Builders of small conveyors, mixers and dosing pumps need a slow, strong drive that turns the corner between a standard electric motor and the machine's shaft. They want a right-angle worm gearbox on feet. The motor bolts straight on, and the machine's shaft slides into a hollow keyed output from either side. It runs indoors in dust and splashes, in either direction, and nobody will service its oil. When the motor stops, the load must stay where it is. Hoists are excluded.

The maker builds small metal gearboxes. Its gear hobber feeds only along the gear's axis, and it cannot grind threads. It plans 20,000 a year.

Fixed neighbours:
- Motor: IEC 71 B5, four-pole, 0.25 kW, 1.7 Nm. Flange 160 mm, spigot 110 × 3.5 mm, four M8 bolts on 130 mm, shaft 14 × 30 mm with a 5 mm key. It weighs about 7 kg, centred 100 mm in front of its mounting face, and hangs on the gearbox.
- Machine shaft: 25 mm, 8 mm key to DIN 6885.
- Machine base: output axis 82 mm above it; four M8 bolts, 63 mm apart along the motor axis and 98.5 mm across.

| Target | Limit |
| --- | --- |
| Output speed, motor at 1,400 rpm | 15 to 20 rpm |
| Continuous output torque | at least 45 Nm |
| Radial load at the end of the output | at least 2,000 N |
| Life at full torque | at least 4,000 h |
| At rest, motor off, no vibration | load cannot turn it |
| Length along motor axis, without motor | at most 150 mm |
| Height above base | at most 235 mm |
| Mass without motor and oil | at most 4 kg |
| Surroundings | up to 40 °C, oil sealed in for life |
| Works cost | about 80 US dollars |

## Design

**What the teeth and bearings must carry**

I size for 50 Nm and for 2,500 N at the end of the output, which leaves some margin over the brief. The speed range asks for a ratio of 70 to 93. I take 80:1, which gives 17.5 rpm. At 50 Nm the output power is 50 × 1.83 = 92 W. With about 180 W going in, nearly 90 W becomes heat.

**One stage that also holds the load**

A spur pair ahead of a two-start worm would waste less power. On the same 19 mm pitch diameter, though, its lead angle is 6°, and it holds only while friction stays above about 0.10. It also adds two gears to the cost. A single-start worm and 80 teeth give a lead angle of atan(3.14 / (π × 19)) = 3.0°, which holds with friction above about 0.05. The price is a mesh efficiency of little over half.

**Where the worm goes, and how big the wheel is**

The motor flange has a radius of 80 and the output axis is only 82 above the base. A worm below the wheel would put the flange under the floor, so the worm goes on top. The height limit then leaves 235 − 82 − 80 = 73 mm between the axes.

Module 2 needs a wheel radius of 80 and is out. Module 1.5 just fits, but its wheel takes about twice the bronze. Module 1 gives a pitch radius of 40 and a centre distance of 49.5. The tooth force is 50 / 0.040 = 1,250 N, which is also the worm's thrust. The separating force is 1,250 × tan 20° = 455 N.

**Teeth that wrap round the worm**

Plain helical teeth would suit the hobber, but they touch a worm almost at a point. Throated teeth touch along lines. I estimate a mean flank pressure of 250 to 290 MPa, against about 340 that sand-cast CuSn12 bears for 5,000 hours.

The hobber cannot feed radially, so the throated teeth are milled on five axes. That is slow, and I return to it in the check.

Only the ring is bronze, because a wheel and hub in one piece would put costly metal where iron serves. The ring is shrunk 0.03 tight on a 44 mm seat. When 60 K warmer, bronze outgrows iron there by about 0.018, so a 12 × 8 × 20 key carries the torque.

**A worm that swallows the motor shaft**

A solid worm with a coupling needs bearing, seal, stub and motor shaft in line: about 46 + 7 + 20 + 30 = 103 mm ahead of the mesh, and 166.5 overall. That is too long. Instead the worm's front end is a 14.04 mm keyed socket inside its own bearing journal. It ends 4 mm behind the motor's face and so clears the 3.5 mm spigot. The motor shaft can slide in it, so little thrust reaches the motor.

Case-hardening would distort the thread, and we cannot grind it true again. The worm is therefore nitrided 31CrMoV9 with polished flanks.

**Thrust at one end, freedom at the other**

Taper rollers at both ends would change their setting as the aluminium outgrows the steel, by about 0.05 mm over 90 mm at 50 K. I fix only the rear bearing, a 6303, between shoulders, two circlips and a selected shim. The front 6805 floats in its bore.

With about 1,800 N equivalent load and a 13.5 kN rating, the 6303 lasts (13.5 / 1.8)³ = 422 million turns, or 5,000 h.

On the output, bearing centres are 43 mm apart and the load sits 41 mm from the middle. The nearer 16008 carries 2,500 × 62.5 / 43 = 3,630 N, or up to about 4,300 N with the tooth forces. At 17.5 rpm that is a light duty.

**A housing the wheel can enter**

The worm goes in first, from the rear. The wheel comes in from the side, 2.4 mm low, and rises into mesh. Its lower edge then needs 41.25 + 2.4 = 43.65 mm and the bore gives 43.75. Its top stands at 38.85, under the worm's 39.0. This settles the 87.5 mm bore, which runs right through and centres both covers.

**Feet on the covers**

The base bolts lie 49.25 mm from the middle, while the housing's side faces lie at 24.5. Feet on the housing would have to reach out beneath the covers. I put them on the covers, where the bearing loads arrive anyway. Each cover is symmetrical, so one die makes both sides. A downward output load at 41 mm stays inside the bolts and does not tip the box. Reaction torque pulls on the two front or the two rear bolts with 50 / 0.063 / 2 = 400 N each. The 7 kg motor adds up to 70 × 0.17 / 0.063 / 2 = 94 N; the cast flange and ears must still be proved under its weight, which puts 7 Nm on the flange's face and 8 Nm on the ears.

The motor flange is a separate casting. Cast in one with the housing, it would make that die 160 mm deep along its pull, where the flange ears now need 88.

**How the pieces are made**

- **Housing, covers, flange:** pressure die-cast A380, then machined at the fits and painted. At 20,000 a year the dies pay. In iron these castings would bring the box past 5 kg. The process asks for draft, even walls, ribs along the pull and machining stock.
- **Worm:** turned from bar, threaded, slotted, nitrided and ground at journals, seal track and socket. It needs run-outs at the thread and chip room behind the keyway.
- **Wheel:** sand-cast ring, turned and broached, with teeth cut from the finished bore.
- **Output hub:** ductile iron, sand-cast round a core, turned, keyed and ground.
- **Gaskets:** cut from oil-proof paper with a steel-rule die.

Bearings, seals, circlips, shims, wheel key, screws, O-ring, cap and plug are catalogue parts.

**Keeping the oil in**

A breather would admit dust and splashes, so the box is closed. Three lip seals, two gaskets, an O-ring, a rear cap and the filling plug's washer seal it. The input seal runs at 1.8 m/s and is FKM; the output seals barely move and are NBR. The 0.15 litres of polyglycol should stand high enough to wet the worm. Four fins under the drum help to shed heat.

**Order of assembly**

1. Press both bearings on the worm and fit its circlip.
2. Push the worm in from the rear, select the shim and fit the bore circlip.
3. Screw on the motor flange with its O-ring, then press in the input seal.
4. Key the hub, shrink on the wheel at 150 °C, and fit the circlip and output bearings.
5. Bring the wheel in low and lift it into mesh.
6. Fit covers, shims and gaskets. Tighten with all four pads on a surface plate, because the feet belong to two pieces.
7. Press in the output seals and rear cap, leak-test with air, fill with the port upward and close the plug.

**Check against the brief**

- **Speed:** met, 17.5 rpm (15 to 20).
- **Torque:** to be tested. The motor reaches 45 Nm at 45 / (1.7 × 80) = 33% overall efficiency. The teeth have little in hand for overload, yet the motor's rated torque can give 1.7 × 80 × 0.51 = 69 Nm. Tooth roots and wheel key must be worked out for that and for starting, or a torque limiter added.
- **Radial load:** to be tested. Hub and bearings are sized for 2,500 N; the cast covers and feet must be proved, also with a sideways pull.
- **Life:** to be tested. The rear bearing calculates to 5,000 h; wheel wear must be proved.
- **Holding at rest:** to be tested. A mesh efficiency over half puts running friction below 0.05, so the load may run on at switch-off. Vibration can make it creep. Against either, the motor needs a brake.
- **Length:** met, 133.5 mm (at most 150).
- **Height:** met, 211.5 mm (at most 235).
- **Mass:** met, about 3.2 kg (at most 4).
- **Motor, shaft and base fits:** met. The recess is 110.05 × 4.5 mm with four 10 mm holes on 130 mm, the worm's socket 14.04 mm with a 5 mm keyway, the output bore 25 mm with an 8 mm keyway, and the feet take M8 bolts on 63 × 98.5 mm at 82 mm shaft height.
- **40 °C, dust, splashes and sealed oil:** to be tested, with about 90 W of heat and an estimated 0.35 bar inside. The oil temperature must be worked out first; above about 100 °C the NBR parts must become FKM.
- **Cost:** missed while the wheels are milled; the rest is not costed. One die for both covers, die castings, a bronze ring on an iron hub and catalogue bearings serve the aim.

Milled wheels put the cost aim out of reach. At an estimated 90 minutes each, 20,000 wheels take 30,000 machine hours a year. Full volume needs a radial-feed hobber, and the wheel's drawing can stay as it is.

design.py (build123d, millimetres) builds the pieces and their assembly, and ends with product, the parts list, where each made piece names the folder of its shop programs. Its other words: bodies: what moves as one, the first standing still; joins: how the copies of a body hold; joints: a tree, each at 0 in the pose drawn; flexible: thin and springy; couples: gears, screws, belts and cables; order: each copy with the way it comes from, and how far; show: about six seconds of the product at work; stands: false if it is held, hung or bolted down; mounted: what a wall, door or bench holds; yearly: how many are made in a year; spec: the ratings, loads, sizes and flows of such a product; fills: oil, gas, sand, potting or vacuum in a vessel, not drawn.

FILE: design.py
"""Worm gearbox, size 49, 80:1, on feet, with an IEC 71 B5 motor flange."""
from functools import cache
from math import atan2, degrees, hypot, pi, radians, sqrt, tan, tau

from build123d import *


# Layout: housing and covers have their origin on the output axis (x); the worm lies along y, the motor toward -y
HEIGHT, CENTRES, MOTOR_FACE = 82, 49.5, 70
DRAFT = 1.5  # on the die castings
STOCK, BORE_STOCK, CAST_FILLET = 0.5, 0.3, 1  # on their faces, bores and corners
PLAY, PRESS, CHAMFER, LEAD_IN = 0.05, 0.012, 0.5, 0.8  # off a spigot, on a bearing journal, at edges, for seals
SEAL_RAMP = (1, 1.8)  # 30 degrees at the shaft ends that the lips pass
SLOPE = tan(radians(DRAFT))

# Gear pair: single start, right-hand, with a throated wheel; the backlash comes off the worm's thread
MODULE, TEETH, PRESSURE, BACKLASH = 1, 80, 20, 0.2
LEAD, FLANK, WHEEL_PITCH_R = pi * MODULE, tan(radians(PRESSURE)), MODULE * TEETH / 2
WORM_PITCH_R, DEDENDUM = CENTRES - WHEEL_PITCH_R, 1.2 * MODULE
WORM_D, WORM_ROOT_D, WORM_LENGTH = 2 * (WORM_PITCH_R + MODULE), 2 * (WORM_PITCH_R - DEDENDUM), 32
GROOVE_FLOOR = round(LEAD / 2 + BACKLASH - 2 * DEDENDUM * FLANK, 1)
WHEEL_D, WHEEL_FACE, WHEEL_DROP = 82.5, 12, 2.4  # it passes under the worm so much lower, and rises into mesh

# Bought parts (bore, outside, width) and their places
FRONT_BEARING, REAR_BEARING, OUTPUT_BEARING = (25, 37, 7), (17, 47, 14), (40, 68, 9)  # 6805, 6303, 16008
FRONT_BEARING_AT, REAR_BEARING_AT, OUTPUT_BEARING_AT = 39, 40.5, 17  # inner faces, from the mesh
INPUT_SEAL, OUTPUT_SEAL = (25, 42, 7), (38, 52, 7)  # DIN 3760
SEAL_PRESS, LIP_PRESS = 0.25, 0.6  # a seal's rubber skin and lip, on the diameter
SHAFT_CLIP, WHEEL_CLIP, BORE_CLIP = (16.2, 21, 1), (41.5, 51.5, 1.75), (41.5, 49.5, 1.75)  # DIN 471 and DIN 472, each against the outer wall of its groove
SHIM, WORM_SHIM = (55, 68, 0.2), (37, 47, 0.25)  # DIN 988, picked to set the end play
CLIP_PLAY, SHAFT_CLIP_AT = 0.1, REAR_BEARING_AT + REAR_BEARING[2]
BORE_CLIP_AT = SHAFT_CLIP_AT + WORM_SHIM[2]
END_PLAY, CAP_WIDTH, WASHER = 0.1, 7, (10.2, 14, 1)
SCREW, SCREW_CORE, SCREW_CLEAR, TAP_DEPTH, DRILL_DEPTH, DRILL_POINT = 5, 4.2, 5.5, 9.3, 10.6, 140  # M5

# Housing
DRUM_R, SEAT, SEAT_R, SCREW_R = 54.5, 24.5, 54, 48
TUNNEL_SIDE, TUNNEL_TOP, TOP_FLAT, SIDE_FLAT = 22.5, 26.5, 11.5, 13  # half sizes of the octagon
BOSS_R, BOSS_FLAT, BOSS_FROM, REAR = 30, 28, 36.5, 63.5
FINS, FIN, FIN_FOOT, FIN_LOW, FIN_LEAN = (5.5, 14), 2, 39.5, 54.5, 13
WAIST_R, WAIST_HALF, LUG_R = 48, 19.5, 6  # the drum between its two flanges, and the bosses of the lower screws
SPIGOT_D, WAIST_TOP, LUG_END = 87.5, 28, 10.5
DIMPLE_D, DIMPLE, DIMPLE_R, DIMPLE_ANGLES = 4.5, 5, 49, (36, 56, 124)  # core out the corners between drum and tunnel
TUNNEL_CORE_R, TUNNEL_CORE_UP, CORES_MEET = 19.2, 1.5, 36
FRONT, THROAT_R, THROAT_FROM, EAR, EAR_R = 52.5, 22.3, 37, 6, 6
EAR_X, EAR_Z = 38, (-7, 20)  # flange screws, from the worm's axis; they come out past the covers
PLUG_D, PLUG_PITCH, PLUG_BOSS_D, PLUG_FACE = 10, 1, 16, 55.5  # M10 x 1 port, through which the box is filled for life

# Foot cover
GASKET, GASKET_GAP = 0.5, 0.46  # as cut and as squeezed
BACK, FLOOR, RIM_FACE, NOSE = SEAT + GASKET_GAP, 28, 32, 39
RIM_R, RIM_IN_R, CONE_R, NOSE_R, PAD_R = 53.5, 50, 37.3, 32, 5.7
RIB, RIB_ANGLES = 2.4, (22.5, 67.5, 112.5, 157.5, 247.5, 292.5)
FOOT_IN, WEB_FACE, LEDGE, FOOT_OUT = 31, 38, 46.5, 62
FOOT_HALF, FOOT_THICK, NOTCH_HALF, NOTCH_HIGH = 55.5, 12, 22.5, 7.5
GUSSET, GUSSET_LEAN, GUSSET_SLOPE, BULGE_R = 4, 17.5, 20, 16
ANCHOR_D, ANCHOR_X, ANCHOR_Y = 8.5, 49.25, 31.5  # M8 anchor bolts on 98.5 x 63
COUNTERBORE_D, SCREW_SEAT, SPIGOT_END, SEAT_WALL = 9, 28.5, 20.5, 4
SHOULDER, SHOULDER_R = OUTPUT_BEARING_AT + OUTPUT_BEARING[2] + END_PLAY + SHIM[2], 31
SEAL_SHOULDER, SEAL_SHOULDER_R = NOSE - OUTPUT_SEAL[2], 23.5
POCKET_DEPTH, POCKET_WALL, SOLE_STOCK, ROOT = 7.5, 4, 1.2, 3

# Motor flange: IEC 71 B5 input, recess 110 F7
FLANGE_D, FLANGE_THICK, RECESS_D, RECESS, BOLT_CIRCLE, BOLT_HOLE = 160, 6.5, 110 + PLAY, 4.5, 130, 10
SEAL_FLOOR, FLANGE_BACK = 13.5, MOTOR_FACE - FRONT
FLANGE_WEB, FLANGE_RIB, NUT_PAD_R, NECK_R, PILOT, PILOT_BORE = 3.5, 3.4, 9, 24.5, 5.5, 29
O_CORD, O_GROOVE_D, O_GROOVE, O_GROOVE_AT = 1.5, 34.6, 2, 1.7

# Worm: socket 14 E7 for a 14 x 30 motor shaft, keyway to DIN 6885
SOCKET_D, SOCKET_KEY, SOCKET_KEY_TO = 14.04, 5, 9.3
WORM_NOSE = MOTOR_FACE - 4  # set back to clear the whole 3.5 spigot of the motor
SOCKET_END, CHIP_ROOM_D, CHIP_ROOM = 38.5, 19.4, 5
COLLAR_D, COLLAR_FROM, NECK_D, REAR_COLLAR_D, REAR_COLLAR_FROM, WORM_TAIL = 27, 33.5, 16, 23, 35, 58
RELIEF, RELIEF_DEPTH = 1.1, 0.2  # beside ground shoulders

# Output hub: 25 H7, keyway to DIN 6885
HUB_HALF, BORE_D, BORE_KEY, BORE_KEY_TO = 41, 25, 8, 15.8
WHEEL_SEAT_D, WHEEL_PRESS, HUB_COLLAR_D, HUB_COLLAR, HUB_SHOULDER_D = 44, 0.03, 52, 4, 43
WHEEL_BOSS_D, WHEEL_WIDTH, KEY, KEY_SUNK = 62, 22, (12, 8, 20), 5  # key to DIN 6885
WHEEL_KEY_TO = WHEEL_SEAT_D / 2 + 3.3

UPRIGHT, FROM_AXIS = (Align.CENTER, Align.CENTER, Align.MIN), (Align.MIN, Align.CENTER, Align.CENTER)
ON_OUTPUT, ON_PORT = (Plane.XY, Axis.X), (Plane.XY, Axis.Y)
ON_WORM = (Plane.XY.offset(CENTRES), Axis((0, 0, CENTRES), (0, 1, 0)))
COVER_HOLES = [(p.position.X, p.position.Y) for p in PolarLocations(SCREW_R, 4, 45).local_locations]
EAR_HOLES = [(side * EAR_X, z) for side in (-1, 1) for z in EAR_Z]


def turned(points, plane=Plane.XZ, axis=Axis.Z, corners=()):
    """A solid of revolution; the listed corners of its profile are rounded."""
    with BuildPart() as body:
        with BuildSketch(plane) as profile:
            Polygon(*points, align=None)
            if corners:
                fillet([profile.vertices().sort_by_distance(points[i])[0] for i in corners], CAST_FILLET)
        revolve(axis=axis)
    return body.part


def ring(bore, outside, width, at=0):
    return turned([(bore / 2, at), (outside / 2, at), (outside / 2, at + width), (bore / 2, at + width)])


def drafted(sketch, plane, amount, draft=DRAFT):
    """An outline drawn out from a plane, narrowing as it goes."""
    with BuildPart() as body:
        extrude(sketch, abs(amount), dir=(0, 0, 1), taper=draft)
    return plane * (body.part if amount > 0 else body.part.mirror(Plane.XY))


def screw_core():
    """The tapered lead that the die leaves for an M5 hole."""
    r = SCREW_CORE / 2 - 0.2
    return turned([(0, 0), (r, 0), (r - 2 * DRILL_DEPTH * SLOPE, -DRILL_DEPTH), (0, -DRILL_DEPTH)])


def tapped_hole():
    """A blind M5 hole down from z = 0, with the drill's point."""
    r = SCREW_CORE / 2
    point = r / tan(radians(DRILL_POINT / 2))
    return turned([(0, 0), (SCREW / 2, 0), (SCREW / 2, -TAP_DEPTH), (r, -TAP_DEPTH), (r, -DRILL_DEPTH), (0, -DRILL_DEPTH - point)])


# Housing: the +x half is built, and mirrored


def worm_tunnel():
    front, ridge = FRONT + STOCK, TUNNEL_TOP + TOP_FLAT * SLOPE
    with BuildPart() as tunnel:
        with BuildSketch(Plane.XZ.offset(front)), Locations((0, CENTRES)):
            Polygon((0, -ridge), (TOP_FLAT, -TUNNEL_TOP), (TUNNEL_SIDE, -SIDE_FLAT), (TUNNEL_SIDE, SIDE_FLAT), (TOP_FLAT, TUNNEL_TOP), (0, ridge), align=None)
        extrude(amount=-front - BOSS_FROM)
        # It narrows to a round throat at the front bearing
        add(turned([(0, -front), (THROAT_R, -front), (THROAT_R, -THROAT_FROM), (BOSS_R, 10 - THROAT_FROM), (BOSS_R, REAR), (0, REAR)], *ON_WORM), mode=Mode.INTERSECT)
    return tunnel.part


def rear_boss():
    wide = SEAT + STOCK
    with BuildPart() as boss:
        add(turned([(0, BOSS_FROM - 4), (BOSS_R, BOSS_FROM), (BOSS_R - STOCK, REAR), (0, REAR)], *ON_WORM))
        with BuildSketch(ON_WORM[0]):  # side flats
            Polygon((0, 0), (TUNNEL_SIDE, BOSS_FROM - 8), (BOSS_FLAT, BOSS_FROM + 3), (BOSS_FLAT, REAR), (0, REAR), align=None)
        extrude(amount=BOSS_R + 1, both=True, mode=Mode.INTERSECT)
        # Room for the cover
        add(turned([(wide, 0), (wide, DRUM_R - wide * SLOPE), (BOSS_R, DRUM_R), (BOSS_R, 0)], *ON_OUTPUT), mode=Mode.SUBTRACT)
    return boss.part


def flange_ear():
    low, high, tip = CENTRES + EAR_Z[0] - EAR_R, CENTRES + EAR_Z[1] + EAR_R, EAR_X + EAR_R
    with BuildPart() as ear:
        with BuildSketch(Plane.XZ.offset(FRONT + STOCK)) as outline:
            Polygon((0, low - tip * SLOPE), (tip, low), (tip, high), (0, high + tip * SLOPE), align=None)
            fillet(outline.vertices().group_by(Axis.X)[-1], EAR_R - 1)
        extrude(amount=-2 * EAR)
        split(bisect_by=Plane((tip, EAR - FRONT + STOCK / 2, 0), z_dir=(-SLOPE, -1, 0)))
    return ear.part


def drum_waist():
    """What the slides take out of the drum, below the tunnel."""
    out = DRUM_R + 1
    with BuildPart() as waist:
        add(turned([(0, WAIST_R), (WAIST_HALF - 1, WAIST_R), (WAIST_HALF, out), (0, out)], *ON_OUTPUT, corners=(1,)))
        with BuildSketch(Plane.YZ):
            Polygon((-out, -2 * out), (out, -2 * out), (out, WAIST_TOP), (0, WAIST_TOP - 2 * out * SLOPE), (-out, WAIST_TOP), align=None)
        extrude(amount=SEAT, mode=Mode.INTERSECT)
        with BuildSketch(Plane.YZ.rotated((0, -DRAFT, 0)).offset(LUG_END)):  # leaves a boss round each lower screw, which runs up into the wall
            for y, z in COVER_HOLES[2:]:
                SlotArc(Edge.make_line((y, z), (y + 2 * y / abs(y), z + 3 * LUG_R)), 2 * LUG_R)
        extrude(amount=SEAT, mode=Mode.SUBTRACT)
    return waist.part


def cooling_fins():
    reach = FIN_FOOT + FIN_LOW * tan(radians(FIN_LEAN))
    with BuildPart() as fins:
        with BuildSketch(Plane.XZ), Locations(*[(x, -FIN_LOW) for x in FINS]):
            Trapezoid(FIN + 2 * FIN_LOW * SLOPE, FIN_LOW, 90 + DRAFT, align=(Align.CENTER, Align.MIN))
        extrude(amount=DRUM_R, both=True)
        with BuildSketch(Plane.YZ):
            Polygon((-FIN_FOOT, -FIN_LOW), (FIN_FOOT, -FIN_LOW), (reach, 0), (-reach, 0), align=None)
        extrude(amount=SEAT, mode=Mode.INTERSECT)
    return fins.part


def tunnel_cores():
    """What the front and the rear slide leave hollow: the tunnel, and the lead of the oil port."""
    bore, seat, shoulder = FRONT_BEARING[1] / 2 - BORE_STOCK, REAR_BEARING[1] / 2 - BORE_STOCK, REAR_BEARING_AT + STOCK
    front = turned([(0, -FRONT - STOCK), (bore, -FRONT - STOCK), (bore - (FRONT - CORES_MEET) * SLOPE, -CORES_MEET), (0, -CORES_MEET)], *ON_WORM)
    rear = turned([(0, shoulder), (seat - (REAR - shoulder) * SLOPE, shoulder), (seat, REAR), (0, REAR)], *ON_WORM)
    tip = TUNNEL_CORE_R - (shoulder + CORES_MEET) * tan(radians(1))
    middle = turned([(0, -CORES_MEET), (tip, -CORES_MEET), (TUNNEL_CORE_R, shoulder), (0, shoulder)], *ON_WORM)
    port = turned([(0, WAIST_R - 2), (PLUG_D / 2 - 1.3, WAIST_R - 2), (PLUG_D / 2 - 0.8, PLUG_FACE + STOCK), (0, PLUG_FACE + STOCK)], *ON_PORT)
    return front, rear + Pos(0, 0, TUNNEL_CORE_UP) * middle, port


@cache
def housing_casting():
    wide, chamber, port = SEAT + STOCK, SPIGOT_D / 2 - BORE_STOCK, PLUG_FACE + STOCK
    with BuildPart() as housing:
        add(turned([(0, 0), (0, DRUM_R), (wide, DRUM_R - wide * SLOPE), (wide, 0)], *ON_OUTPUT))
        add(drum_waist(), mode=Mode.SUBTRACT)
        add([worm_tunnel(), rear_boss(), cooling_fins(), flange_ear()])
        add(turned([(0, 0), (PLUG_BOSS_D / 2 + port * SLOPE, 0), (PLUG_BOSS_D / 2, port), (0, port)], *ON_PORT))
        add(turned([(0, 0), (0, chamber - wide * SLOPE), (wide, chamber), (wide, 0)], *ON_OUTPUT), mode=Mode.SUBTRACT)
        with Locations(Plane.YZ.offset(wide)), Locations(*COVER_HOLES):
            add(screw_core(), mode=Mode.SUBTRACT)
        with Locations(*[Plane.YZ.offset(wide - DIMPLE) * Rot(0, 0, angle) * Pos(DIMPLE_R, 0) for angle in DIMPLE_ANGLES]):
            Cone(DIMPLE_D / 2 - STOCK, DIMPLE_D / 2, DIMPLE, align=UPRIGHT, mode=Mode.SUBTRACT)
        split(bisect_by=Plane.YZ)
        mirror(about=Plane.YZ)
        add(tunnel_cores(), mode=Mode.SUBTRACT)
    return housing.part


def make_housing():
    bore, seat, groove = FRONT_BEARING[1] / 2, REAR_BEARING[1] / 2, BORE_CLIP[1] / 2
    near, far = BORE_CLIP_AT - CLIP_PLAY, BORE_CLIP_AT + BORE_CLIP[2]
    with BuildPart() as housing:
        add(housing_casting())
        # Seat of the motor flange and its screw holes
        with BuildSketch(Plane.XZ.offset(FRONT)), Locations((0, CENTRES)):
            Rectangle(3 * EAR_X, 2 * BOSS_R)
        extrude(amount=2 * STOCK, mode=Mode.SUBTRACT)
        with Locations(Plane.XZ.offset(FRONT)), Locations(*[(x, CENTRES + z) for x, z in EAR_HOLES]):
            Hole(SCREW_CLEAR / 2, EAR + 1)
        # One line of bores for the worm's bearings, with the circlip's groove
        add(turned([(0, -FRONT), (bore + LEAD_IN, -FRONT), (bore, LEAD_IN - FRONT), (bore, REAR_BEARING_AT), (seat, REAR_BEARING_AT), (seat, near),
                    (groove, near), (groove, far), (seat, far), (seat, REAR - LEAD_IN), (seat + LEAD_IN, REAR), (0, REAR)], *ON_WORM), mode=Mode.SUBTRACT)
        # Seats of the covers and of the flange screws
        for side in (Plane.YZ, Plane.YZ.rotated((0, 0, 180))):
            with BuildSketch(side.offset(SEAT)):
                Circle(SEAT_R)
                with Locations((side.x_dir.Y * (EAR - FRONT + 1), CENTRES)):
                    Rectangle(2, 2 * BOSS_R)
            extrude(amount=EAR_X, mode=Mode.SUBTRACT)
            with Locations(side.offset(SEAT)), Locations(*COVER_HOLES):
                add(tapped_hole(), mode=Mode.SUBTRACT)
        # One bore right through centres both covers
        Cylinder(SPIGOT_D / 2, 2 * SEAT, rotation=(0, 90, 0), mode=Mode.SUBTRACT)
        # Oil port
        with Locations(Plane((0, PLUG_FACE + STOCK, 0), z_dir=(0, 1, 0))):
            CounterBoreHole(PLUG_D / 2, PLUG_BOSS_D / 2 + 1, STOCK, PLUG_FACE - WHEEL_PITCH_R)
    return housing.part


# Foot cover: the one on the +x side; the other is the same piece turned round


def foot_outline(inset, low):
    """Leaning sides that bulge round the lower screws; with an inset, the hollow between the gussets."""
    knee, half, lean = FOOT_THICK - HEIGHT, FOOT_HALF - inset, tan(radians(GUSSET_LEAN))
    side = [(half, low)] if inset else [(half, low), (half, knee)]
    side.append((half + (knee - 2) * lean, 2))
    with BuildSketch() as outline:
        Polygon(*side, *[(-y, z) for y, z in side[::-1]], align=None)
        with Locations(*COVER_HOLES[2:]):
            Circle(BULGE_R - inset)
    return outline.sketch


def cover_parting():
    """All that lies behind the cover's back faces, along which the die parts."""
    return turned([(0, 0), (0, 2 * HEIGHT), (FOOT_IN, 2 * HEIGHT), (FOOT_IN, RIM_R + ROOT), (BACK - STOCK, RIM_R - BORE_STOCK), (BACK - STOCK, 0)], *ON_OUTPUT)


def cover_cores():
    """The cored seats of the bearing, from behind, and of the seal, from the front."""
    seat, seal, floor, meet = OUTPUT_BEARING[1] / 2 - BORE_STOCK, OUTPUT_SEAL[1] / 2 - BORE_STOCK, SEAL_SHOULDER - 2, SEAL_SHOULDER + STOCK
    back = turned([(0, 0), (0, seat), (OUTPUT_BEARING_AT - STOCK, seat), (SHOULDER - STOCK, seat - STOCK), (SHOULDER - STOCK, SHOULDER_R), (floor, SHOULDER_R - STOCK),
                   (floor, SEAL_SHOULDER_R), (meet, SEAL_SHOULDER_R - BORE_STOCK), (meet, 0)], *ON_OUTPUT, corners=(3, 5))
    return back, turned([(meet, 0), (meet, seal - STOCK), (NOSE, seal), (NOSE, 0)], *ON_OUTPUT)


def screw_pins():
    """The counterbores and screw holes as cast."""
    head, shank, seat = COUNTERBORE_D / 2 - BORE_STOCK, SCREW_CLEAR / 2 - BORE_STOCK, SCREW_SEAT + STOCK
    pin = turned([(0, BACK - STOCK), (shank - BORE_STOCK, BACK - STOCK), (shank, seat), (head - BORE_STOCK, seat), (head, RIM_FACE), (0, RIM_FACE)])
    return [Plane.YZ * Pos(place) * pin for place in COVER_HOLES]


def sole_cores():
    """Pockets under the pads, which stay solid under the bolt heads, and the anchor holes as cast."""
    x0, x1, y0, y1 = FOOT_IN + POCKET_WALL, FOOT_OUT - POCKET_WALL + 1, NOTCH_HALF + POCKET_WALL, FOOT_HALF - POCKET_WALL - 1
    x, y, below, r = ANCHOR_X - ANCHOR_D, ANCHOR_Y + ANCHOR_D, Plane.XY.offset(-HEIGHT - 2), ANCHOR_D / 2
    with BuildSketch() as pocket:
        Polygon((x0, y0), (x, y0), (x, y), (ANCHOR_X + r + 2, y), (ANCHOR_X + r + 2, y0), (x1, y0), (x1, y1), (x0, y1), align=None)
        fillet(pocket.vertices(), 1.6)
    with BuildPart() as cores:
        add(drafted(pocket.sketch, below, POCKET_DEPTH + 2, 2 * DRAFT))
        with Locations(below), Locations((ANCHOR_X, ANCHOR_Y)):
            Cone(r - 0.2, r - 0.8, FOOT_THICK + 2.5, align=UPRIGHT)
        fillet(cores.faces().filter_by_position(Axis.Z, POCKET_DEPTH - HEIGHT - 0.1, POCKET_DEPTH - HEIGHT + 0.1).sort_by(Axis.Y)[-1].edges(), CAST_FILLET)
        mirror(about=Plane.XZ)
    return cores.part


def cover_foot():
    sole, knee, outside, deep = -HEIGHT - SOLE_STOCK, FOOT_THICK - HEIGHT, Plane.YZ.offset(FOOT_OUT), FOOT_OUT - BACK + STOCK
    with BuildPart() as hollow:  # leaves the web, which slopes down to the rim and is scalloped at the screws
        add(drafted(foot_outline(GUSSET, knee - BORE_STOCK), outside, -deep))
        add(turned([(0, RIM_R - 1), (RIM_FACE, RIM_R - 1), (RIM_FACE, RIM_IN_R), (WEB_FACE, RIM_R), (WEB_FACE, 2 * HEIGHT), (0, 2 * HEIGHT)], *ON_OUTPUT), mode=Mode.SUBTRACT)
        with Locations(Plane.YZ.offset(RIM_FACE)), Locations(*COVER_HOLES[2:]):
            Cone(PAD_R - BORE_STOCK, PAD_R, NOSE - RIM_FACE, align=UPRIGHT)
    with BuildPart() as foot:
        add(drafted(foot_outline(0, sole), Plane.YZ.offset(BACK - STOCK), deep))
        add([hollow.part, cover_parting()], mode=Mode.SUBTRACT)
        with BuildSketch(Plane.XZ):  # the gussets slope back to the boss
            Polygon((0, sole), (FOOT_OUT, sole), (FOOT_OUT, knee), (FOOT_OUT - HEIGHT * tan(radians(GUSSET_SLOPE)), FOOT_THICK), (0, FOOT_THICK), align=None)
        extrude(amount=HEIGHT, both=True, mode=Mode.INTERSECT)
        for high, depth in ((NOTCH_HIGH, deep), (FOOT_THICK + 2, FOOT_OUT - LEDGE)):  # the gap between the pads
            with BuildSketch(mode=Mode.PRIVATE) as gap, Locations((0, -HEIGHT)):
                RectangleRounded(2 * NOTCH_HALF, 2 * high, CAST_FILLET / 2)
            add(drafted(gap.sketch, outside, -depth, 0.7), mode=Mode.SUBTRACT)
        add(sole_cores(), mode=Mode.SUBTRACT)
    return foot.part


@cache
def cover_casting():
    back, spigot, tip, under = BACK - STOCK, SPIGOT_D / 2 + BORE_STOCK, OUTPUT_BEARING_AT - STOCK, Plane.YZ.offset(FLOOR - 1)
    boss = OUTPUT_BEARING[1] / 2 + SEAT_WALL
    with BuildSketch() as rib, Locations(((NOSE_R + RIM_IN_R) / 2, 0)):
        Rectangle(RIM_R - NOSE_R, RIB + STOCK)
    with BuildSketch() as tie, Locations((CONE_R + 1, 0)):
        Rectangle(2 * PAD_R, RIB + STOCK)
    with BuildPart() as ribs:
        add([drafted(Rot(0, 0, angle) * rib.sketch, under, NOSE - FLOOR, 2 * DRAFT) for angle in RIB_ANGLES])
        add(turned([(0, 0), (0, RIM_R), (RIM_FACE - 1.5, RIM_R), (NOSE - 1, NOSE_R), (NOSE - 1, 0)], *ON_OUTPUT), mode=Mode.INTERSECT)
    with BuildPart() as pads:
        with Locations(under), Locations(*COVER_HOLES):
            Cone(PAD_R + BORE_STOCK, PAD_R, RIM_FACE - FLOOR + 1, align=UPRIGHT)
        Cylinder(RIM_R - 1, 2 * NOSE, rotation=(0, 90, 0), mode=Mode.INTERSECT)
    with BuildPart() as cover:
        # Disc with the bearing's boss, spigot, rim and conical boss
        add(turned([(tip, 0), (tip, boss), (SPIGOT_END, boss + BORE_STOCK), (SPIGOT_END, spigot), (back, spigot + BORE_STOCK), (back, RIM_R + (RIM_FACE - back) * SLOPE),
                    (RIM_FACE, RIM_R), (RIM_FACE, RIM_IN_R), (FLOOR, RIM_IN_R - BORE_STOCK), (FLOOR, CONE_R), (NOSE, NOSE_R), (NOSE, 0)], *ON_OUTPUT, corners=(2, 8, 9)))
        add([cover_foot(), ribs.part])
        # Screw pads, each tied to the boss
        add(pads.part)
        add([drafted(Rot(0, 0, angle) * tie.sketch, under, RIM_FACE - FLOOR, 2 * DRAFT) for angle in range(45, 360, 90)])
        add([*cover_cores(), *screw_pins()], mode=Mode.SUBTRACT)
    return cover.part


def make_foot_cover():
    seat, seal, spigot, tip = OUTPUT_BEARING[1] / 2, OUTPUT_SEAL[1] / 2, (SPIGOT_D - PLAY) / 2, OUTPUT_BEARING_AT
    with BuildPart() as cover:
        add(cover_casting())
        # Joint face, spigot, bearing seat and seal seat
        add(turned([(0, 0), (0, RIM_R + ROOT), (BACK, RIM_R + ROOT), (BACK, spigot), (SPIGOT_END + CHAMFER, spigot), (SPIGOT_END - CHAMFER, spigot - 2 * CHAMFER),
                    (tip, spigot - 2 * CHAMFER), (tip, seat + CHAMFER), (tip + CHAMFER, seat), (SHOULDER, seat), (SHOULDER, 0)], *ON_OUTPUT), mode=Mode.SUBTRACT)
        add(turned([(SEAL_SHOULDER, 0), (SEAL_SHOULDER, seal), (NOSE - LEAD_IN, seal), (NOSE, seal + LEAD_IN), (NOSE, 0)], *ON_OUTPUT), mode=Mode.SUBTRACT)
        with Locations(Plane.YZ.offset(RIM_FACE)), Locations(*COVER_HOLES):
            CounterBoreHole(SCREW_CLEAR / 2, COUNTERBORE_D / 2, RIM_FACE - SCREW_SEAT, RIM_FACE - SEAT)
        split(bisect_by=Plane.XY.offset(-HEIGHT))
        with Locations(*[(ANCHOR_X, y, -HEIGHT) for y in (-ANCHOR_Y, ANCHOR_Y)]):
            Hole(ANCHOR_D / 2, FOOT_THICK + 1)
    return cover.part


# Motor flange: the motor's face is z = 0, the gearbox lies below. Profiles are (radius, z)
PILOT_R, PILOT_END, SEAL_R = (FRONT_BEARING[1] - PLAY) / 2, -FLANGE_BACK - PILOT, INPUT_SEAL[1] / 2
RECESS_PROFILE = [(RECESS_D / 2 + CHAMFER, 0), (RECESS_D / 2, -CHAMFER), (RECESS_D / 2, -RECESS), (SEAL_R + LEAD_IN, -RECESS),
                  (SEAL_R, -RECESS - LEAD_IN), (SEAL_R, -SEAL_FLOOR), (PILOT_BORE / 2 - 1, -SEAL_FLOOR)]
PILOT_PROFILE = [(PILOT_R - CHAMFER, PILOT_END), (PILOT_R, PILOT_END + CHAMFER), (PILOT_R, -FLANGE_BACK), (EAR_X + 2 * EAR_R + 2, -FLANGE_BACK)]


@cache
def flange_casting():
    r, recess, web, back = FLANGE_D / 2 + STOCK, RECESS_D / 2, -RECESS - FLANGE_WEB, -FLANGE_BACK - STOCK
    pilot, seal, bore, floor = PILOT_R + BORE_STOCK, SEAL_R - BORE_STOCK, PILOT_BORE / 2, STOCK - SEAL_FLOOR
    with BuildSketch() as rib, Locations(((SEAL_R + recess) / 2 + 2, 0)):
        Rectangle(recess - SEAL_R, FLANGE_RIB)
    with BuildPart() as ribs:
        for angle in [degrees(atan2(y, x)) for x, y in EAR_HOLES] + [70, 110, 245, 295]:
            add(drafted(Rot(0, 0, angle) * rib.sketch, Plane.XY.offset(web + 1), back - web, 2 * DRAFT))
        add(turned([(0, 0), (recess + 1, 0), (recess + 1, web + STOCK), (SEAL_R, back + 2), (0, back + 2)]), mode=Mode.INTERSECT)
    with BuildPart() as flange:
        add(turned([(seal, STOCK - RECESS), (recess - 2 * BORE_STOCK, STOCK - RECESS), (recess - BORE_STOCK, STOCK), (r, STOCK), (r - FLANGE_THICK * SLOPE, -FLANGE_THICK),
                    (recess + 5, -FLANGE_THICK), (recess + 3, web), (NECK_R + BORE_STOCK, web), (NECK_R, back), (pilot + BORE_STOCK, back),
                    (pilot, back - PILOT), (bore + STOCK, back - PILOT), (bore, floor), (seal - STOCK, floor)], corners=(1, 5, 6, 7, 9, 13)))
        add(ribs.part)
        with Locations((0, 0, web)), PolarLocations(BOLT_CIRCLE / 2, 4, 45):  # flat seats for the motor's M8 nuts
            Cone(NUT_PAD_R, NUT_PAD_R + 2, 2, align=UPRIGHT)
        with Locations(*[Pos(x, y, back) * Rot(180, 0, 0) for x, y in EAR_HOLES]):  # screw bosses
            add(turned([(0, 0), (SCREW, 0), (SCREW + BORE_STOCK, back - web - 1), (0, back - web - 1)]))
            add(screw_core(), mode=Mode.SUBTRACT)
    return flange.part


def make_motor_flange():
    r = FLANGE_D / 2 + 1
    with BuildPart() as flange:
        add(flange_casting())
        add(turned([(0, 1), (r, 1), (r, -FLANGE_THICK), (FLANGE_D / 2, -FLANGE_THICK), (FLANGE_D / 2, 0), *RECESS_PROFILE, (0, -SEAL_FLOOR)]), mode=Mode.SUBTRACT)
        add(turned([(0, PILOT_END), *PILOT_PROFILE, (r, PILOT_END - 1), (0, PILOT_END - 1)]), mode=Mode.SUBTRACT)
        add(ring(O_GROOVE_D, 2 * SEAL_R, -O_GROOVE, -FLANGE_BACK - O_GROOVE_AT), mode=Mode.SUBTRACT)
        with PolarLocations(BOLT_CIRCLE / 2, 4, 45):
            Hole(BOLT_HOLE / 2)
        with Locations(*[Pos(x, y, -FLANGE_BACK) * Rot(180, 0, 0) for x, y in EAR_HOLES]):
            add(tapped_hole(), mode=Mode.SUBTRACT)
    return flange.part


# Worm: the middle of the thread is z = 0, the motor's socket points up
FRONT_JOURNAL, REAR_JOURNAL = (FRONT_BEARING[0] + PRESS) / 2, (REAR_BEARING[0] + PRESS) / 2
WORM_TRACK, WORM_TRACK_FROM = (INPUT_SEAL[0] - PLAY) / 2, FRONT_BEARING_AT + FRONT_BEARING[2] + 1  # the bearing slips over the seal's track
THREAD_END = (WORM_LENGTH + WORM_D - NECK_D) / 2
TAIL_PROFILE = [(REAR_JOURNAL - CHAMFER, -WORM_TAIL), (REAR_JOURNAL, CHAMFER - WORM_TAIL), (REAR_JOURNAL, -REAR_BEARING_AT), (REAR_COLLAR_D / 2, -REAR_BEARING_AT),
                (REAR_COLLAR_D / 2, -REAR_COLLAR_FROM), (NECK_D / 2, REAR_COLLAR_D - NECK_D - REAR_COLLAR_FROM), (NECK_D / 2, -THREAD_END - 2), (WORM_D / 2, -WORM_LENGTH / 2),
                (WORM_D / 2, WORM_LENGTH / 2), (NECK_D / 2, THREAD_END + 2), (NECK_D / 2, COLLAR_FROM - (COLLAR_D - NECK_D) / 2), (COLLAR_D / 2, COLLAR_FROM)]
NOSE_PROFILE = [(WORM_TRACK - SEAL_RAMP[0], WORM_NOSE), (WORM_TRACK, WORM_NOSE - SEAL_RAMP[1]), (WORM_TRACK, WORM_TRACK_FROM), (FRONT_JOURNAL, WORM_TRACK_FROM - 1),
                (FRONT_JOURNAL, FRONT_BEARING_AT), (COLLAR_D / 2, FRONT_BEARING_AT)]
SOCKET_PROFILE = [(SOCKET_D / 2 + CHAMFER, WORM_NOSE), (SOCKET_D / 2, WORM_NOSE - CHAMFER), (SOCKET_D / 2, SOCKET_END)]


def make_worm():
    depth = (WORM_D - WORM_ROOT_D) / 2 + CHAMFER
    with BuildPart() as turn:
        with BuildLine():
            Helix(LEAD, LEAD, WORM_ROOT_D / 2)
        with BuildSketch(Plane.XZ), Locations((WORM_ROOT_D / 2, 0)):
            Trapezoid(GROOVE_FLOOR + 2 * depth * FLANK, depth, 90 + PRESSURE, rotation=-90, align=(Align.CENTER, Align.MIN))
        sweep(is_frenet=True)
    with BuildPart() as worm:
        add(turned([(0, -WORM_TAIL), *TAIL_PROFILE, *NOSE_PROFILE[::-1], *SOCKET_PROFILE, (0, SOCKET_END)]))
        for i in range(-7, 7):
            add(Pos(0, 0, (i + 0.5) * LEAD) * turn.part, mode=Mode.SUBTRACT)
        # Circlip groove, grinding reliefs, and chip room behind the keyway
        add([ring(SHAFT_CLIP[0], COLLAR_D, -SHAFT_CLIP[2] - CLIP_PLAY, CLIP_PLAY - SHAFT_CLIP_AT),
             ring(REAR_BEARING[0] - 2 * RELIEF_DEPTH, COLLAR_D, -RELIEF, -REAR_BEARING_AT),
             ring(FRONT_BEARING[0] - 2 * RELIEF_DEPTH, COLLAR_D, RELIEF, FRONT_BEARING_AT),
             ring(0, CHIP_ROOM_D, -CHIP_ROOM, SOCKET_END)], mode=Mode.SUBTRACT)
        with Locations((0, 0, (WORM_NOSE + SOCKET_END) / 2)):
            Box(SOCKET_KEY_TO, SOCKET_KEY, WORM_NOSE - SOCKET_END, align=FROM_AXIS, mode=Mode.SUBTRACT)
    return worm.part


# Worm wheel and output hub: the middle of the teeth is z = 0


def gap_section(z):
    """The gap that a full thread of the worm rolls out of the wheel in the plane z, with a round root; the worm lies along y at +x."""
    def flank(below, side):
        r = hypot(below, z)
        y = side * (LEAD / 4 - (r - WORM_PITCH_R) * FLANK) + LEAD * atan2(z, below) / tau
        slope = -side * FLANK * below / r - LEAD * z / (tau * r * r)
        touch = (WORM_PITCH_R - below) / slope  # where the flank's normal meets the pitch line
        return Vector(CENTRES - below, touch, z).rotate(Axis.Z, degrees((y - touch) / WHEEL_PITCH_R))

    crest = sqrt((WORM_D / 2) ** 2 - z * z)
    left, right = ([flank(crest - depth * MODULE, side) for depth in (0, 1, 2.2)] for side in (-1, 1))
    with BuildLine() as section:
        ThreePointArc(left)
        Line(left[-1], right[-1])
        down = ThreePointArc(right[::-1])
        TangentArc(right[0], left[0], tangent=down % 1)
    return Face(section.wire())


def make_worm_wheel():
    gap = loft([gap_section(part * (WHEEL_FACE / 2 + 0.2)) for part in (-1, -0.75, -0.4, 0, 0.4, 0.75, 1)])
    with BuildPart() as wheel:
        Cylinder(WHEEL_D / 2, WHEEL_FACE)
        Torus(CENTRES, WORM_PITCH_R - MODULE, mode=Mode.SUBTRACT)  # throat
        with PolarLocations(0, TEETH, 180 / TEETH):
            add(gap, mode=Mode.SUBTRACT)
        Cylinder(WHEEL_BOSS_D / 2, WHEEL_WIDTH)
        Hole(WHEEL_SEAT_D / 2)
        chamfer(wheel.edges().filter_by(GeomType.CIRCLE).filter_by(lambda e: abs(2 * e.radius - WHEEL_SEAT_D) < 0.01), LEAD_IN)
        Box(WHEEL_KEY_TO, KEY[0], WHEEL_WIDTH, align=FROM_AXIS, mode=Mode.SUBTRACT)
    return wheel.part


JOURNAL, TRACK, WHEEL_SEAT = (OUTPUT_BEARING[0] + PRESS) / 2, OUTPUT_SEAL[0] / 2, (WHEEL_SEAT_D + WHEEL_PRESS) / 2
JOURNAL_END, COLLAR_AT = OUTPUT_BEARING_AT + OUTPUT_BEARING[2] + CHAMFER, WHEEL_WIDTH / 2
HUB_END = [(TRACK - SEAL_RAMP[0], HUB_HALF), (TRACK, HUB_HALF - SEAL_RAMP[1]), (TRACK, JOURNAL_END + 2), (JOURNAL, JOURNAL_END), (JOURNAL, OUTPUT_BEARING_AT),
           (HUB_SHOULDER_D / 2, OUTPUT_BEARING_AT)]
HUB_SEAT_SIDE = [*HUB_END, (WHEEL_SEAT, OUTPUT_BEARING_AT - CHAMFER), (WHEEL_SEAT, -COLLAR_AT), (HUB_COLLAR_D / 2, -COLLAR_AT)]
HUB_COLLAR_SIDE = [*HUB_END, (HUB_COLLAR_D / 2, COLLAR_AT + HUB_COLLAR)]
HUB_MOUTH = [(BORE_D / 2 + CHAMFER, HUB_HALF), (BORE_D / 2, HUB_HALF - CHAMFER)]
KEY_FLOOR = Plane.ZY.offset(WHEEL_SEAT_D / 2 - KEY_SUNK)  # opposite the bore's keyway


def make_output_hub():
    with BuildPart() as hub:
        add(turned([*HUB_MOUTH[::-1], *HUB_SEAT_SIDE, *[(r, -z) for r, z in HUB_COLLAR_SIDE[::-1] + HUB_MOUTH]]))
        # Grinding reliefs, and the groove of the wheel's circlip
        add([*[ring(OUTPUT_BEARING[0] - 2 * RELIEF_DEPTH, HUB_SHOULDER_D, side * RELIEF, side * OUTPUT_BEARING_AT) for side in (-1, 1)],
             ring(WHEEL_SEAT_D - 2 * RELIEF_DEPTH, HUB_COLLAR_D, RELIEF, -COLLAR_AT),
             ring(WHEEL_CLIP[0], HUB_COLLAR_D, WHEEL_CLIP[2] + CLIP_PLAY, COLLAR_AT - CLIP_PLAY)], mode=Mode.SUBTRACT)
        Box(BORE_KEY_TO, BORE_KEY, 2 * HUB_HALF, align=FROM_AXIS, mode=Mode.SUBTRACT)
        with BuildSketch(KEY_FLOOR):
            SlotOverall(KEY[2], KEY[0])
        extrude(amount=KEY[1], mode=Mode.SUBTRACT)
    return hub.part


GASKET_BORE = SPIGOT_D + 0.4


def make_cover_gasket():
    with BuildPart() as gasket:
        with BuildSketch():
            Circle(RIM_R)
            Circle(GASKET_BORE / 2, mode=Mode.SUBTRACT)
            with Locations(*COVER_HOLES):
                Circle(SCREW_CLEAR / 2, mode=Mode.SUBTRACT)
        extrude(amount=GASKET)
    return gasket.part


# Bought parts


def make_bearing(size, land):
    return ring(size[0], land, size[2]), ring(land, size[1], size[2])


def make_output_bearing():
    """The inner ring with its raceway, and the outer ring with balls and cage as one track."""
    inner, outer = make_bearing(OUTPUT_BEARING, 49)
    balls = Pos(0, 0, OUTPUT_BEARING[2] / 2) * Torus(26.5, 3)
    return inner - balls, outer + balls


def make_seal(bore, outside, width):
    """The lip and the open side face -z; steel case, rubber and garter spring are one solid."""
    r, lip, rim = bore / 2, (bore - LIP_PRESS) / 2, (outside + SEAL_PRESS) / 2
    return turned([(rim, 0), (rim, width), (r + 0.3, width), (r + 0.8, 3.5), (lip, 2), (lip, 1.5), (r + 1, 0.5), (r + 2.5, 0.5),
                   (r + 2.5, width - 1.5), (rim - 1.5, width - 1.5), (rim - 1.5, 0)])


def make_end_cap():
    """A steel cup under a thin rubber skin, as one solid."""
    r = (REAR_BEARING[1] + SEAL_PRESS) / 2
    return turned([(r, 0), (r, CAP_WIDTH), (0, CAP_WIDTH), (0, CAP_WIDTH - 1.5), (r - 1.5, CAP_WIDTH - 1.5), (r - 1.5, 0)])


def make_circlip(size, gap):
    """Of even width and without its lugs."""
    with BuildPart() as clip:
        add(ring(*size))
        Box(size[1], gap, 2 * size[2], align=FROM_AXIS, mode=Mode.SUBTRACT)
    return clip.part


def make_screw(d, length, head_d, head, key):
    with BuildPart() as screw:
        add(turned([(0, -length), (d / 2 - 0.6, -length), (d / 2, 0.6 - length), (d / 2, 0), (head_d / 2, 0), (head_d / 2, head - 0.4), (head_d / 2 - 0.4, head), (0, head)]))
        with BuildSketch(Plane.XY.offset(head)):
            RegularPolygon(key / 2, 6, major_radius=False)
        extrude(amount=-0.7 * key, mode=Mode.SUBTRACT)
    return screw.part


def make_key():
    with BuildPart() as key:
        with BuildSketch():
            SlotOverall(KEY[2], KEY[0])
        extrude(amount=KEY[1])
    return key.part


def make_o_ring():
    with BuildPart() as seal:
        Torus((O_GROOVE_D + O_CORD) / 2, O_CORD / 2)
    return seal.part

if __name__ == "__main__":
    box = Pos(0, 0, HEIGHT)
    sides = [box, box * Rot(0, 0, 180)]
    outward = [side * Plane((0, 0, 0), x_dir=(0, 0, 1), z_dir=(1, 0, 0)).location for side in sides]
    forward, rearward = (Plane((0, 0, HEIGHT + CENTRES), x_dir=(0, 0, 1), z_dir=(0, way, 0)).location for way in (-1, 1))
    flange = Pos(0, -MOTOR_FACE, HEIGHT + CENTRES) * Rot(90, 0, 0)
    plug = box * Rot(-90, 0, 0) * Pos(0, 0, PLUG_FACE)
    cover, gasket, seal, shim = make_foot_cover(), make_cover_gasket(), make_seal(*OUTPUT_SEAL), ring(*SHIM)
    front_bearing, rear_bearing, output_bearing = make_bearing(FRONT_BEARING, 28.8), make_bearing(REAR_BEARING, 26.6), make_output_bearing()
    cover_screw, flange_screw = make_screw(SCREW, 12, 8.5, 5, 4), make_screw(SCREW, 14, 8.5, 5, 4)
    assembly = Compound(children=[
        box * make_housing(),  # Housing-1
        *[side * cover for side in sides],  # Foot cover
        flange * make_motor_flange(),  # Motor flange-1
        forward * make_worm(),  # Worm-1
        outward[0] * Rot(0, 0, 180) * make_worm_wheel(),  # Worm wheel-1
        outward[0] * make_output_hub(),  # Output hub-1
        outward[0] * KEY_FLOOR.location * make_key(),  # Wheel key-1
        outward[0] * Pos(0, 0, COLLAR_AT) * make_circlip(WHEEL_CLIP, 6),  # Wheel circlip-1
        *[side * Pos(0, 0, SEAT) * gasket for side in outward],  # Cover gasket
        forward * Pos(0, 0, FRONT_BEARING_AT) * front_bearing[0],  # Front bearing inner ring-1
        forward * Pos(0, 0, FRONT_BEARING_AT) * front_bearing[1],  # Front bearing outer ring-1
        rearward * Pos(0, 0, REAR_BEARING_AT) * rear_bearing[0],  # Rear bearing inner ring-1
        rearward * Pos(0, 0, REAR_BEARING_AT) * rear_bearing[1],  # Rear bearing outer ring-1
        *[side * Pos(0, 0, OUTPUT_BEARING_AT) * output_bearing[0] for side in outward],  # Output bearing inner ring
        *[side * Pos(0, 0, OUTPUT_BEARING_AT) * output_bearing[1] for side in outward],  # Output bearing outer ring
        *[side * Pos(0, 0, SHOULDER - SHIM[2]) * shim for side in outward],  # Shim
        *[side * Pos(0, 0, SEAL_SHOULDER) * seal for side in outward],  # Output seal
        flange * Pos(0, 0, -SEAL_FLOOR) * make_seal(*INPUT_SEAL),  # Input seal-1
        flange * Pos(0, 0, -FLANGE_BACK - O_GROOVE_AT - O_GROOVE / 2) * make_o_ring(),  # O-ring-1
        rearward * Pos(0, 0, SHAFT_CLIP_AT) * make_circlip(SHAFT_CLIP, 2),  # Shaft circlip-1
        rearward * Pos(0, 0, SHAFT_CLIP_AT) * ring(*WORM_SHIM),  # Worm shim-1
        rearward * Pos(0, 0, BORE_CLIP_AT) * make_circlip(BORE_CLIP, 10),  # Bore circlip-1
        rearward * Pos(0, 0, REAR - CAP_WIDTH) * make_end_cap(),  # End cap-1
        *[side * Pos(x, y, SCREW_SEAT) * cover_screw for side in outward for x, y in COVER_HOLES],  # Cover screw
        *[flange * Pos(x, y, -FLANGE_BACK - EAR) * Rot(180, 0, 0) * flange_screw for x, y in EAR_HOLES],  # Flange screw
        plug * ring(*WASHER),  # Sealing washer-1
        plug * Pos(0, 0, WASHER[2]) * make_screw(PLUG_D, 8, WASHER[1], 3, 5),  # Oil plug-1
    ])

PAINT = "#2d2e2f paint"
OUTPUT_AT, WORM_AT = [0, 0, HEIGHT], [0, 0, HEIGHT + CENTRES]
product = {
    "name": "Worm gearbox, size 49, 80:1, with motor flange",
    "yearly": 20000,
    "pieces": {
        "Housing": {"folder": "housing", "material": "aluminium A380", "finish": PAINT},
        "Foot cover": {"folder": "foot_cover", "material": "aluminium A380", "finish": PAINT},
        "Motor flange": {"folder": "motor_flange", "material": "aluminium A380", "finish": PAINT},
        "Worm": {"folder": "worm", "material": "nitriding steel 31CrMoV9", "finish": "blackened steel"},
        "Worm wheel": {"folder": "worm_wheel", "material": "bronze CuSn12", "finish": "bronze"},
        "Output hub": {"folder": "output_hub", "material": "ductile iron", "finish": "blackened steel"},  # black-oxided iron
        "Cover gasket": {"folder": "cover_gasket", "material": "card", "finish": "dark grey plastic"},  # oil-proof gasket paper
        "Wheel key": {"bought": "parallel key DIN 6885 A 12 x 8 x 20", "material": "steel C45"},
        "Front bearing inner ring": {"bought": "BEARING 6805"},
        "Front bearing outer ring": {"bought": "BEARING 6805"},
        "Rear bearing inner ring": {"bought": "BEARING 6303"},
        "Rear bearing outer ring": {"bought": "BEARING 6303"},
        "Output bearing inner ring": {"bought": "deep-groove ball bearing 16008, 40 x 68 x 9", "material": "bearing steel 100Cr6", "grams": 40},
        "Output bearing outer ring": {"bought": "deep-groove ball bearing 16008, 40 x 68 x 9", "material": "bearing steel 100Cr6", "grams": 85},
        "Shim": {"bought": "shim ring DIN 988 55 x 68 x 0.2", "material": "spring steel"},
        "Worm shim": {"bought": "shim ring DIN 988 37 x 47 x 0.25", "material": "spring steel"},
        "Output seal": {"bought": "radial shaft seal DIN 3760 AS 38 x 52 x 7 NBR", "material": "rubber NBR", "finish": "black rubber"},
        "Input seal": {"bought": "radial shaft seal DIN 3760 AS 25 x 42 x 7 FKM", "material": "rubber FKM", "finish": "black rubber"},
        "O-ring": {"bought": "ORING 34x1.5", "material": "rubber NBR"},
        "Shaft circlip": {"bought": "circlip DIN 471 17 x 1", "material": "spring steel", "flexible": True},
        "Wheel circlip": {"bought": "circlip DIN 471 44 x 1.75", "material": "spring steel", "flexible": True},
        "Bore circlip": {"bought": "circlip DIN 472 47 x 1.75", "material": "spring steel", "flexible": True},
        "End cap": {"bought": "sealing cap 47 x 7, NBR on steel", "material": "rubber NBR", "finish": "black rubber"},  # only its skin is rubber
        "Cover screw": {"bought": "ISO4762 M5x12 with locking patch", "finish": "blackened steel"},
        "Flange screw": {"bought": "ISO4762 M5x14 with locking patch", "finish": "blackened steel"},
        "Sealing washer": {"bought": "sealing washer DIN 7603 A 10 x 14 x 1", "material": "aluminium 1050-H14"},
        "Oil plug": {"bought": "screw plug DIN 908 M10 x 1", "material": "free-cutting steel 11SMnPb30", "finish": "zinc steel",
                     "threads": [{"male": True, "d": PLUG_D, "pitch": PLUG_PITCH, "from": [0, 0, 0], "to": [0, 0, -8]}]},
    },
    "bodies": {
        "frame": ["Housing-1"],
        "worm": ["Worm-1", "Front bearing inner ring-1", "Rear bearing inner ring-1", "Shaft circlip-1"],
        "output": ["Output hub-1", "Worm wheel-1", "Wheel key-1", "Wheel circlip-1", "Output bearing inner ring-1", "Output bearing inner ring-2"],
    },
    "joins": [
        ["Front bearing inner ring-1", "Worm-1", "press"], ["Rear bearing inner ring-1", "Worm-1", "press"],
        ["Worm wheel-1", "Output hub-1", "press"],
        *[[f"Output bearing inner ring-{i}", "Output hub-1", "press"] for i in (1, 2)],
        *[[f"Output seal-{i}", f"Foot cover-{i}", "press"] for i in (1, 2)],
        ["Input seal-1", "Motor flange-1", "press"], ["End cap-1", "Housing-1", "press"],
        ["Shaft circlip-1", "Worm-1", "snap"], ["Wheel circlip-1", "Output hub-1", "snap"], ["Bore circlip-1", "Housing-1", "snap"],
    ],
    "joints": [
        {"name": "input", "type": "hinge", "on": "frame", "moves": "worm", "at": WORM_AT, "axis": [0, -1, 0]},
        {"name": "output", "type": "hinge", "on": "frame", "moves": "output", "at": OUTPUT_AT, "axis": [1, 0, 0]},
    ],
    "couples": [{"follows": "output", "drive": "input", "ratio": -1 / TEETH, "between": ["Worm wheel-1", "Worm-1"]}],
    "order": [
        {"put": ["Housing-1"]},
        {"group": "worm", "steps": [
            {"put": ["Worm-1"]},
            {"put": ["Front bearing inner ring-1", "Front bearing outer ring-1"], "from": [0, -1, 0], "travel": 35},
            {"put": ["Rear bearing inner ring-1", "Rear bearing outer ring-1"], "from": [0, 1, 0], "travel": 25},
            {"put": ["Shaft circlip-1"], "from": [0, 1, 0], "travel": 10}]},
        {"put": ["@worm"], "from": [0, 1, 0], "travel": 140},
        {"put": ["Worm shim-1"], "from": [0, 1, 0], "travel": 15},
        {"put": ["Bore circlip-1"], "from": [0, 1, 0], "travel": 15},
        {"group": "flange", "steps": [
            {"put": ["Motor flange-1"]},
            {"put": ["O-ring-1"], "from": [0, 1, 0], "travel": 10}]},
        {"put": ["@flange"], "from": [0, -1, 0], "travel": 30},
        {"put": [f"Flange screw-{i}" for i in range(1, 5)], "from": [0, 1, 0], "travel": 16},
        {"put": ["Input seal-1"], "from": [0, -1, 0], "travel": 20},
        {"group": "wheel", "steps": [
            {"put": ["Output hub-1"]},
            {"put": ["Wheel key-1"], "from": [0, 0, -1], "travel": 15},
            {"put": ["Worm wheel-1"], "from": [1, 0, 0], "travel": 60},  # at 150 C it slips over seat and key, and shrinks on
            {"put": ["Wheel circlip-1"], "from": [1, 0, 0], "travel": 35},
            {"put": ["Output bearing inner ring-1", "Output bearing outer ring-1"], "from": [1, 0, 0], "travel": 30},
            {"put": ["Output bearing inner ring-2", "Output bearing outer ring-2"], "from": [-1, 0, 0], "travel": 30}]},
        {"put": ["@wheel"], "path": [[0, 0, -WHEEL_DROP], [125, 0, 0]]},
        # The cover screws are tightened with all four pads standing on a surface plate
        *[step for i, way, inside in ((1, [1, 0, 0], [-1, 0, 0]), (2, [-1, 0, 0], [1, 0, 0])) for step in (
            {"group": f"cover {i}", "steps": [
                {"put": [f"Foot cover-{i}"]},
                {"put": [f"Shim-{i}", f"Cover gasket-{i}"], "from": inside, "travel": 15}]},
            {"put": [f"@cover {i}"], "from": way, "travel": 70},
            {"put": [f"Cover screw-{4 * i - k}" for k in range(4)], "from": way, "travel": 50},
            {"put": [f"Output seal-{i}"], "from": way, "travel": 35})],
        {"put": ["End cap-1"], "from": [0, 1, 0], "travel": 10},
        {"put": ["Sealing washer-1"], "from": [0, 1, 0], "travel": 10},  # the oil is metered in first, with the port upward
        {"put": ["Oil plug-1"], "from": [0, 1, 0], "travel": 15},
    ],
    "show": [{"move": {"input": 180 * TEETH}, "seconds": 6, "steady": True}],
    "stands": False, "mounted": ["Foot cover-1", "Foot cover-2"],
    "fills": [{"in": "Housing-1", "of": "polyglycol gear oil", "litres": 0.15}],  # up to the worm, so that its bearings and seal dip
    "spec": {
        "size": [FLANGE_D, MOTOR_FACE + REAR, HEIGHT + CENTRES + FLANGE_D / 2], "grams": 3200, "watts": 180,
        "mates": [["Motor flange-1", "IEC 71 B5 input", [0, -MOTOR_FACE, HEIGHT + CENTRES], [0, -1, 0]],
                  ["Worm-1", "keyed hub 14", [0, -WORM_NOSE, HEIGHT + CENTRES], [0, -1, 0]],
                  ["Output hub-1", "keyed hub 25", [-HUB_HALF, 0, HEIGHT], [-1, 0, 0]]],
        # 50 Nm take about 0.18 kW at 1400 rpm; the motor that fits the flange is a four-pole IEC 71A, which gives 1.7 Nm
        "work": [{"drive": "input", "by": "motor", "out": "output", "travel": 360 / TEETH, "newtons": 50000, "rated": 1700}],
        "loads": [{"joint": "output", "newton_metres": 50}, {"on": "Output hub-1", "newtons": 2500, "way": [0, 0, -1], "at": [-HUB_HALF, 0, HEIGHT]},
                  {"on": "Motor flange-1", "newtons": 70, "way": [0, 0, -1], "at": [0, -MOTOR_FACE - 100, HEIGHT + CENTRES]}, {"in": "Housing-1", "bar": 0.35}],
    },
}
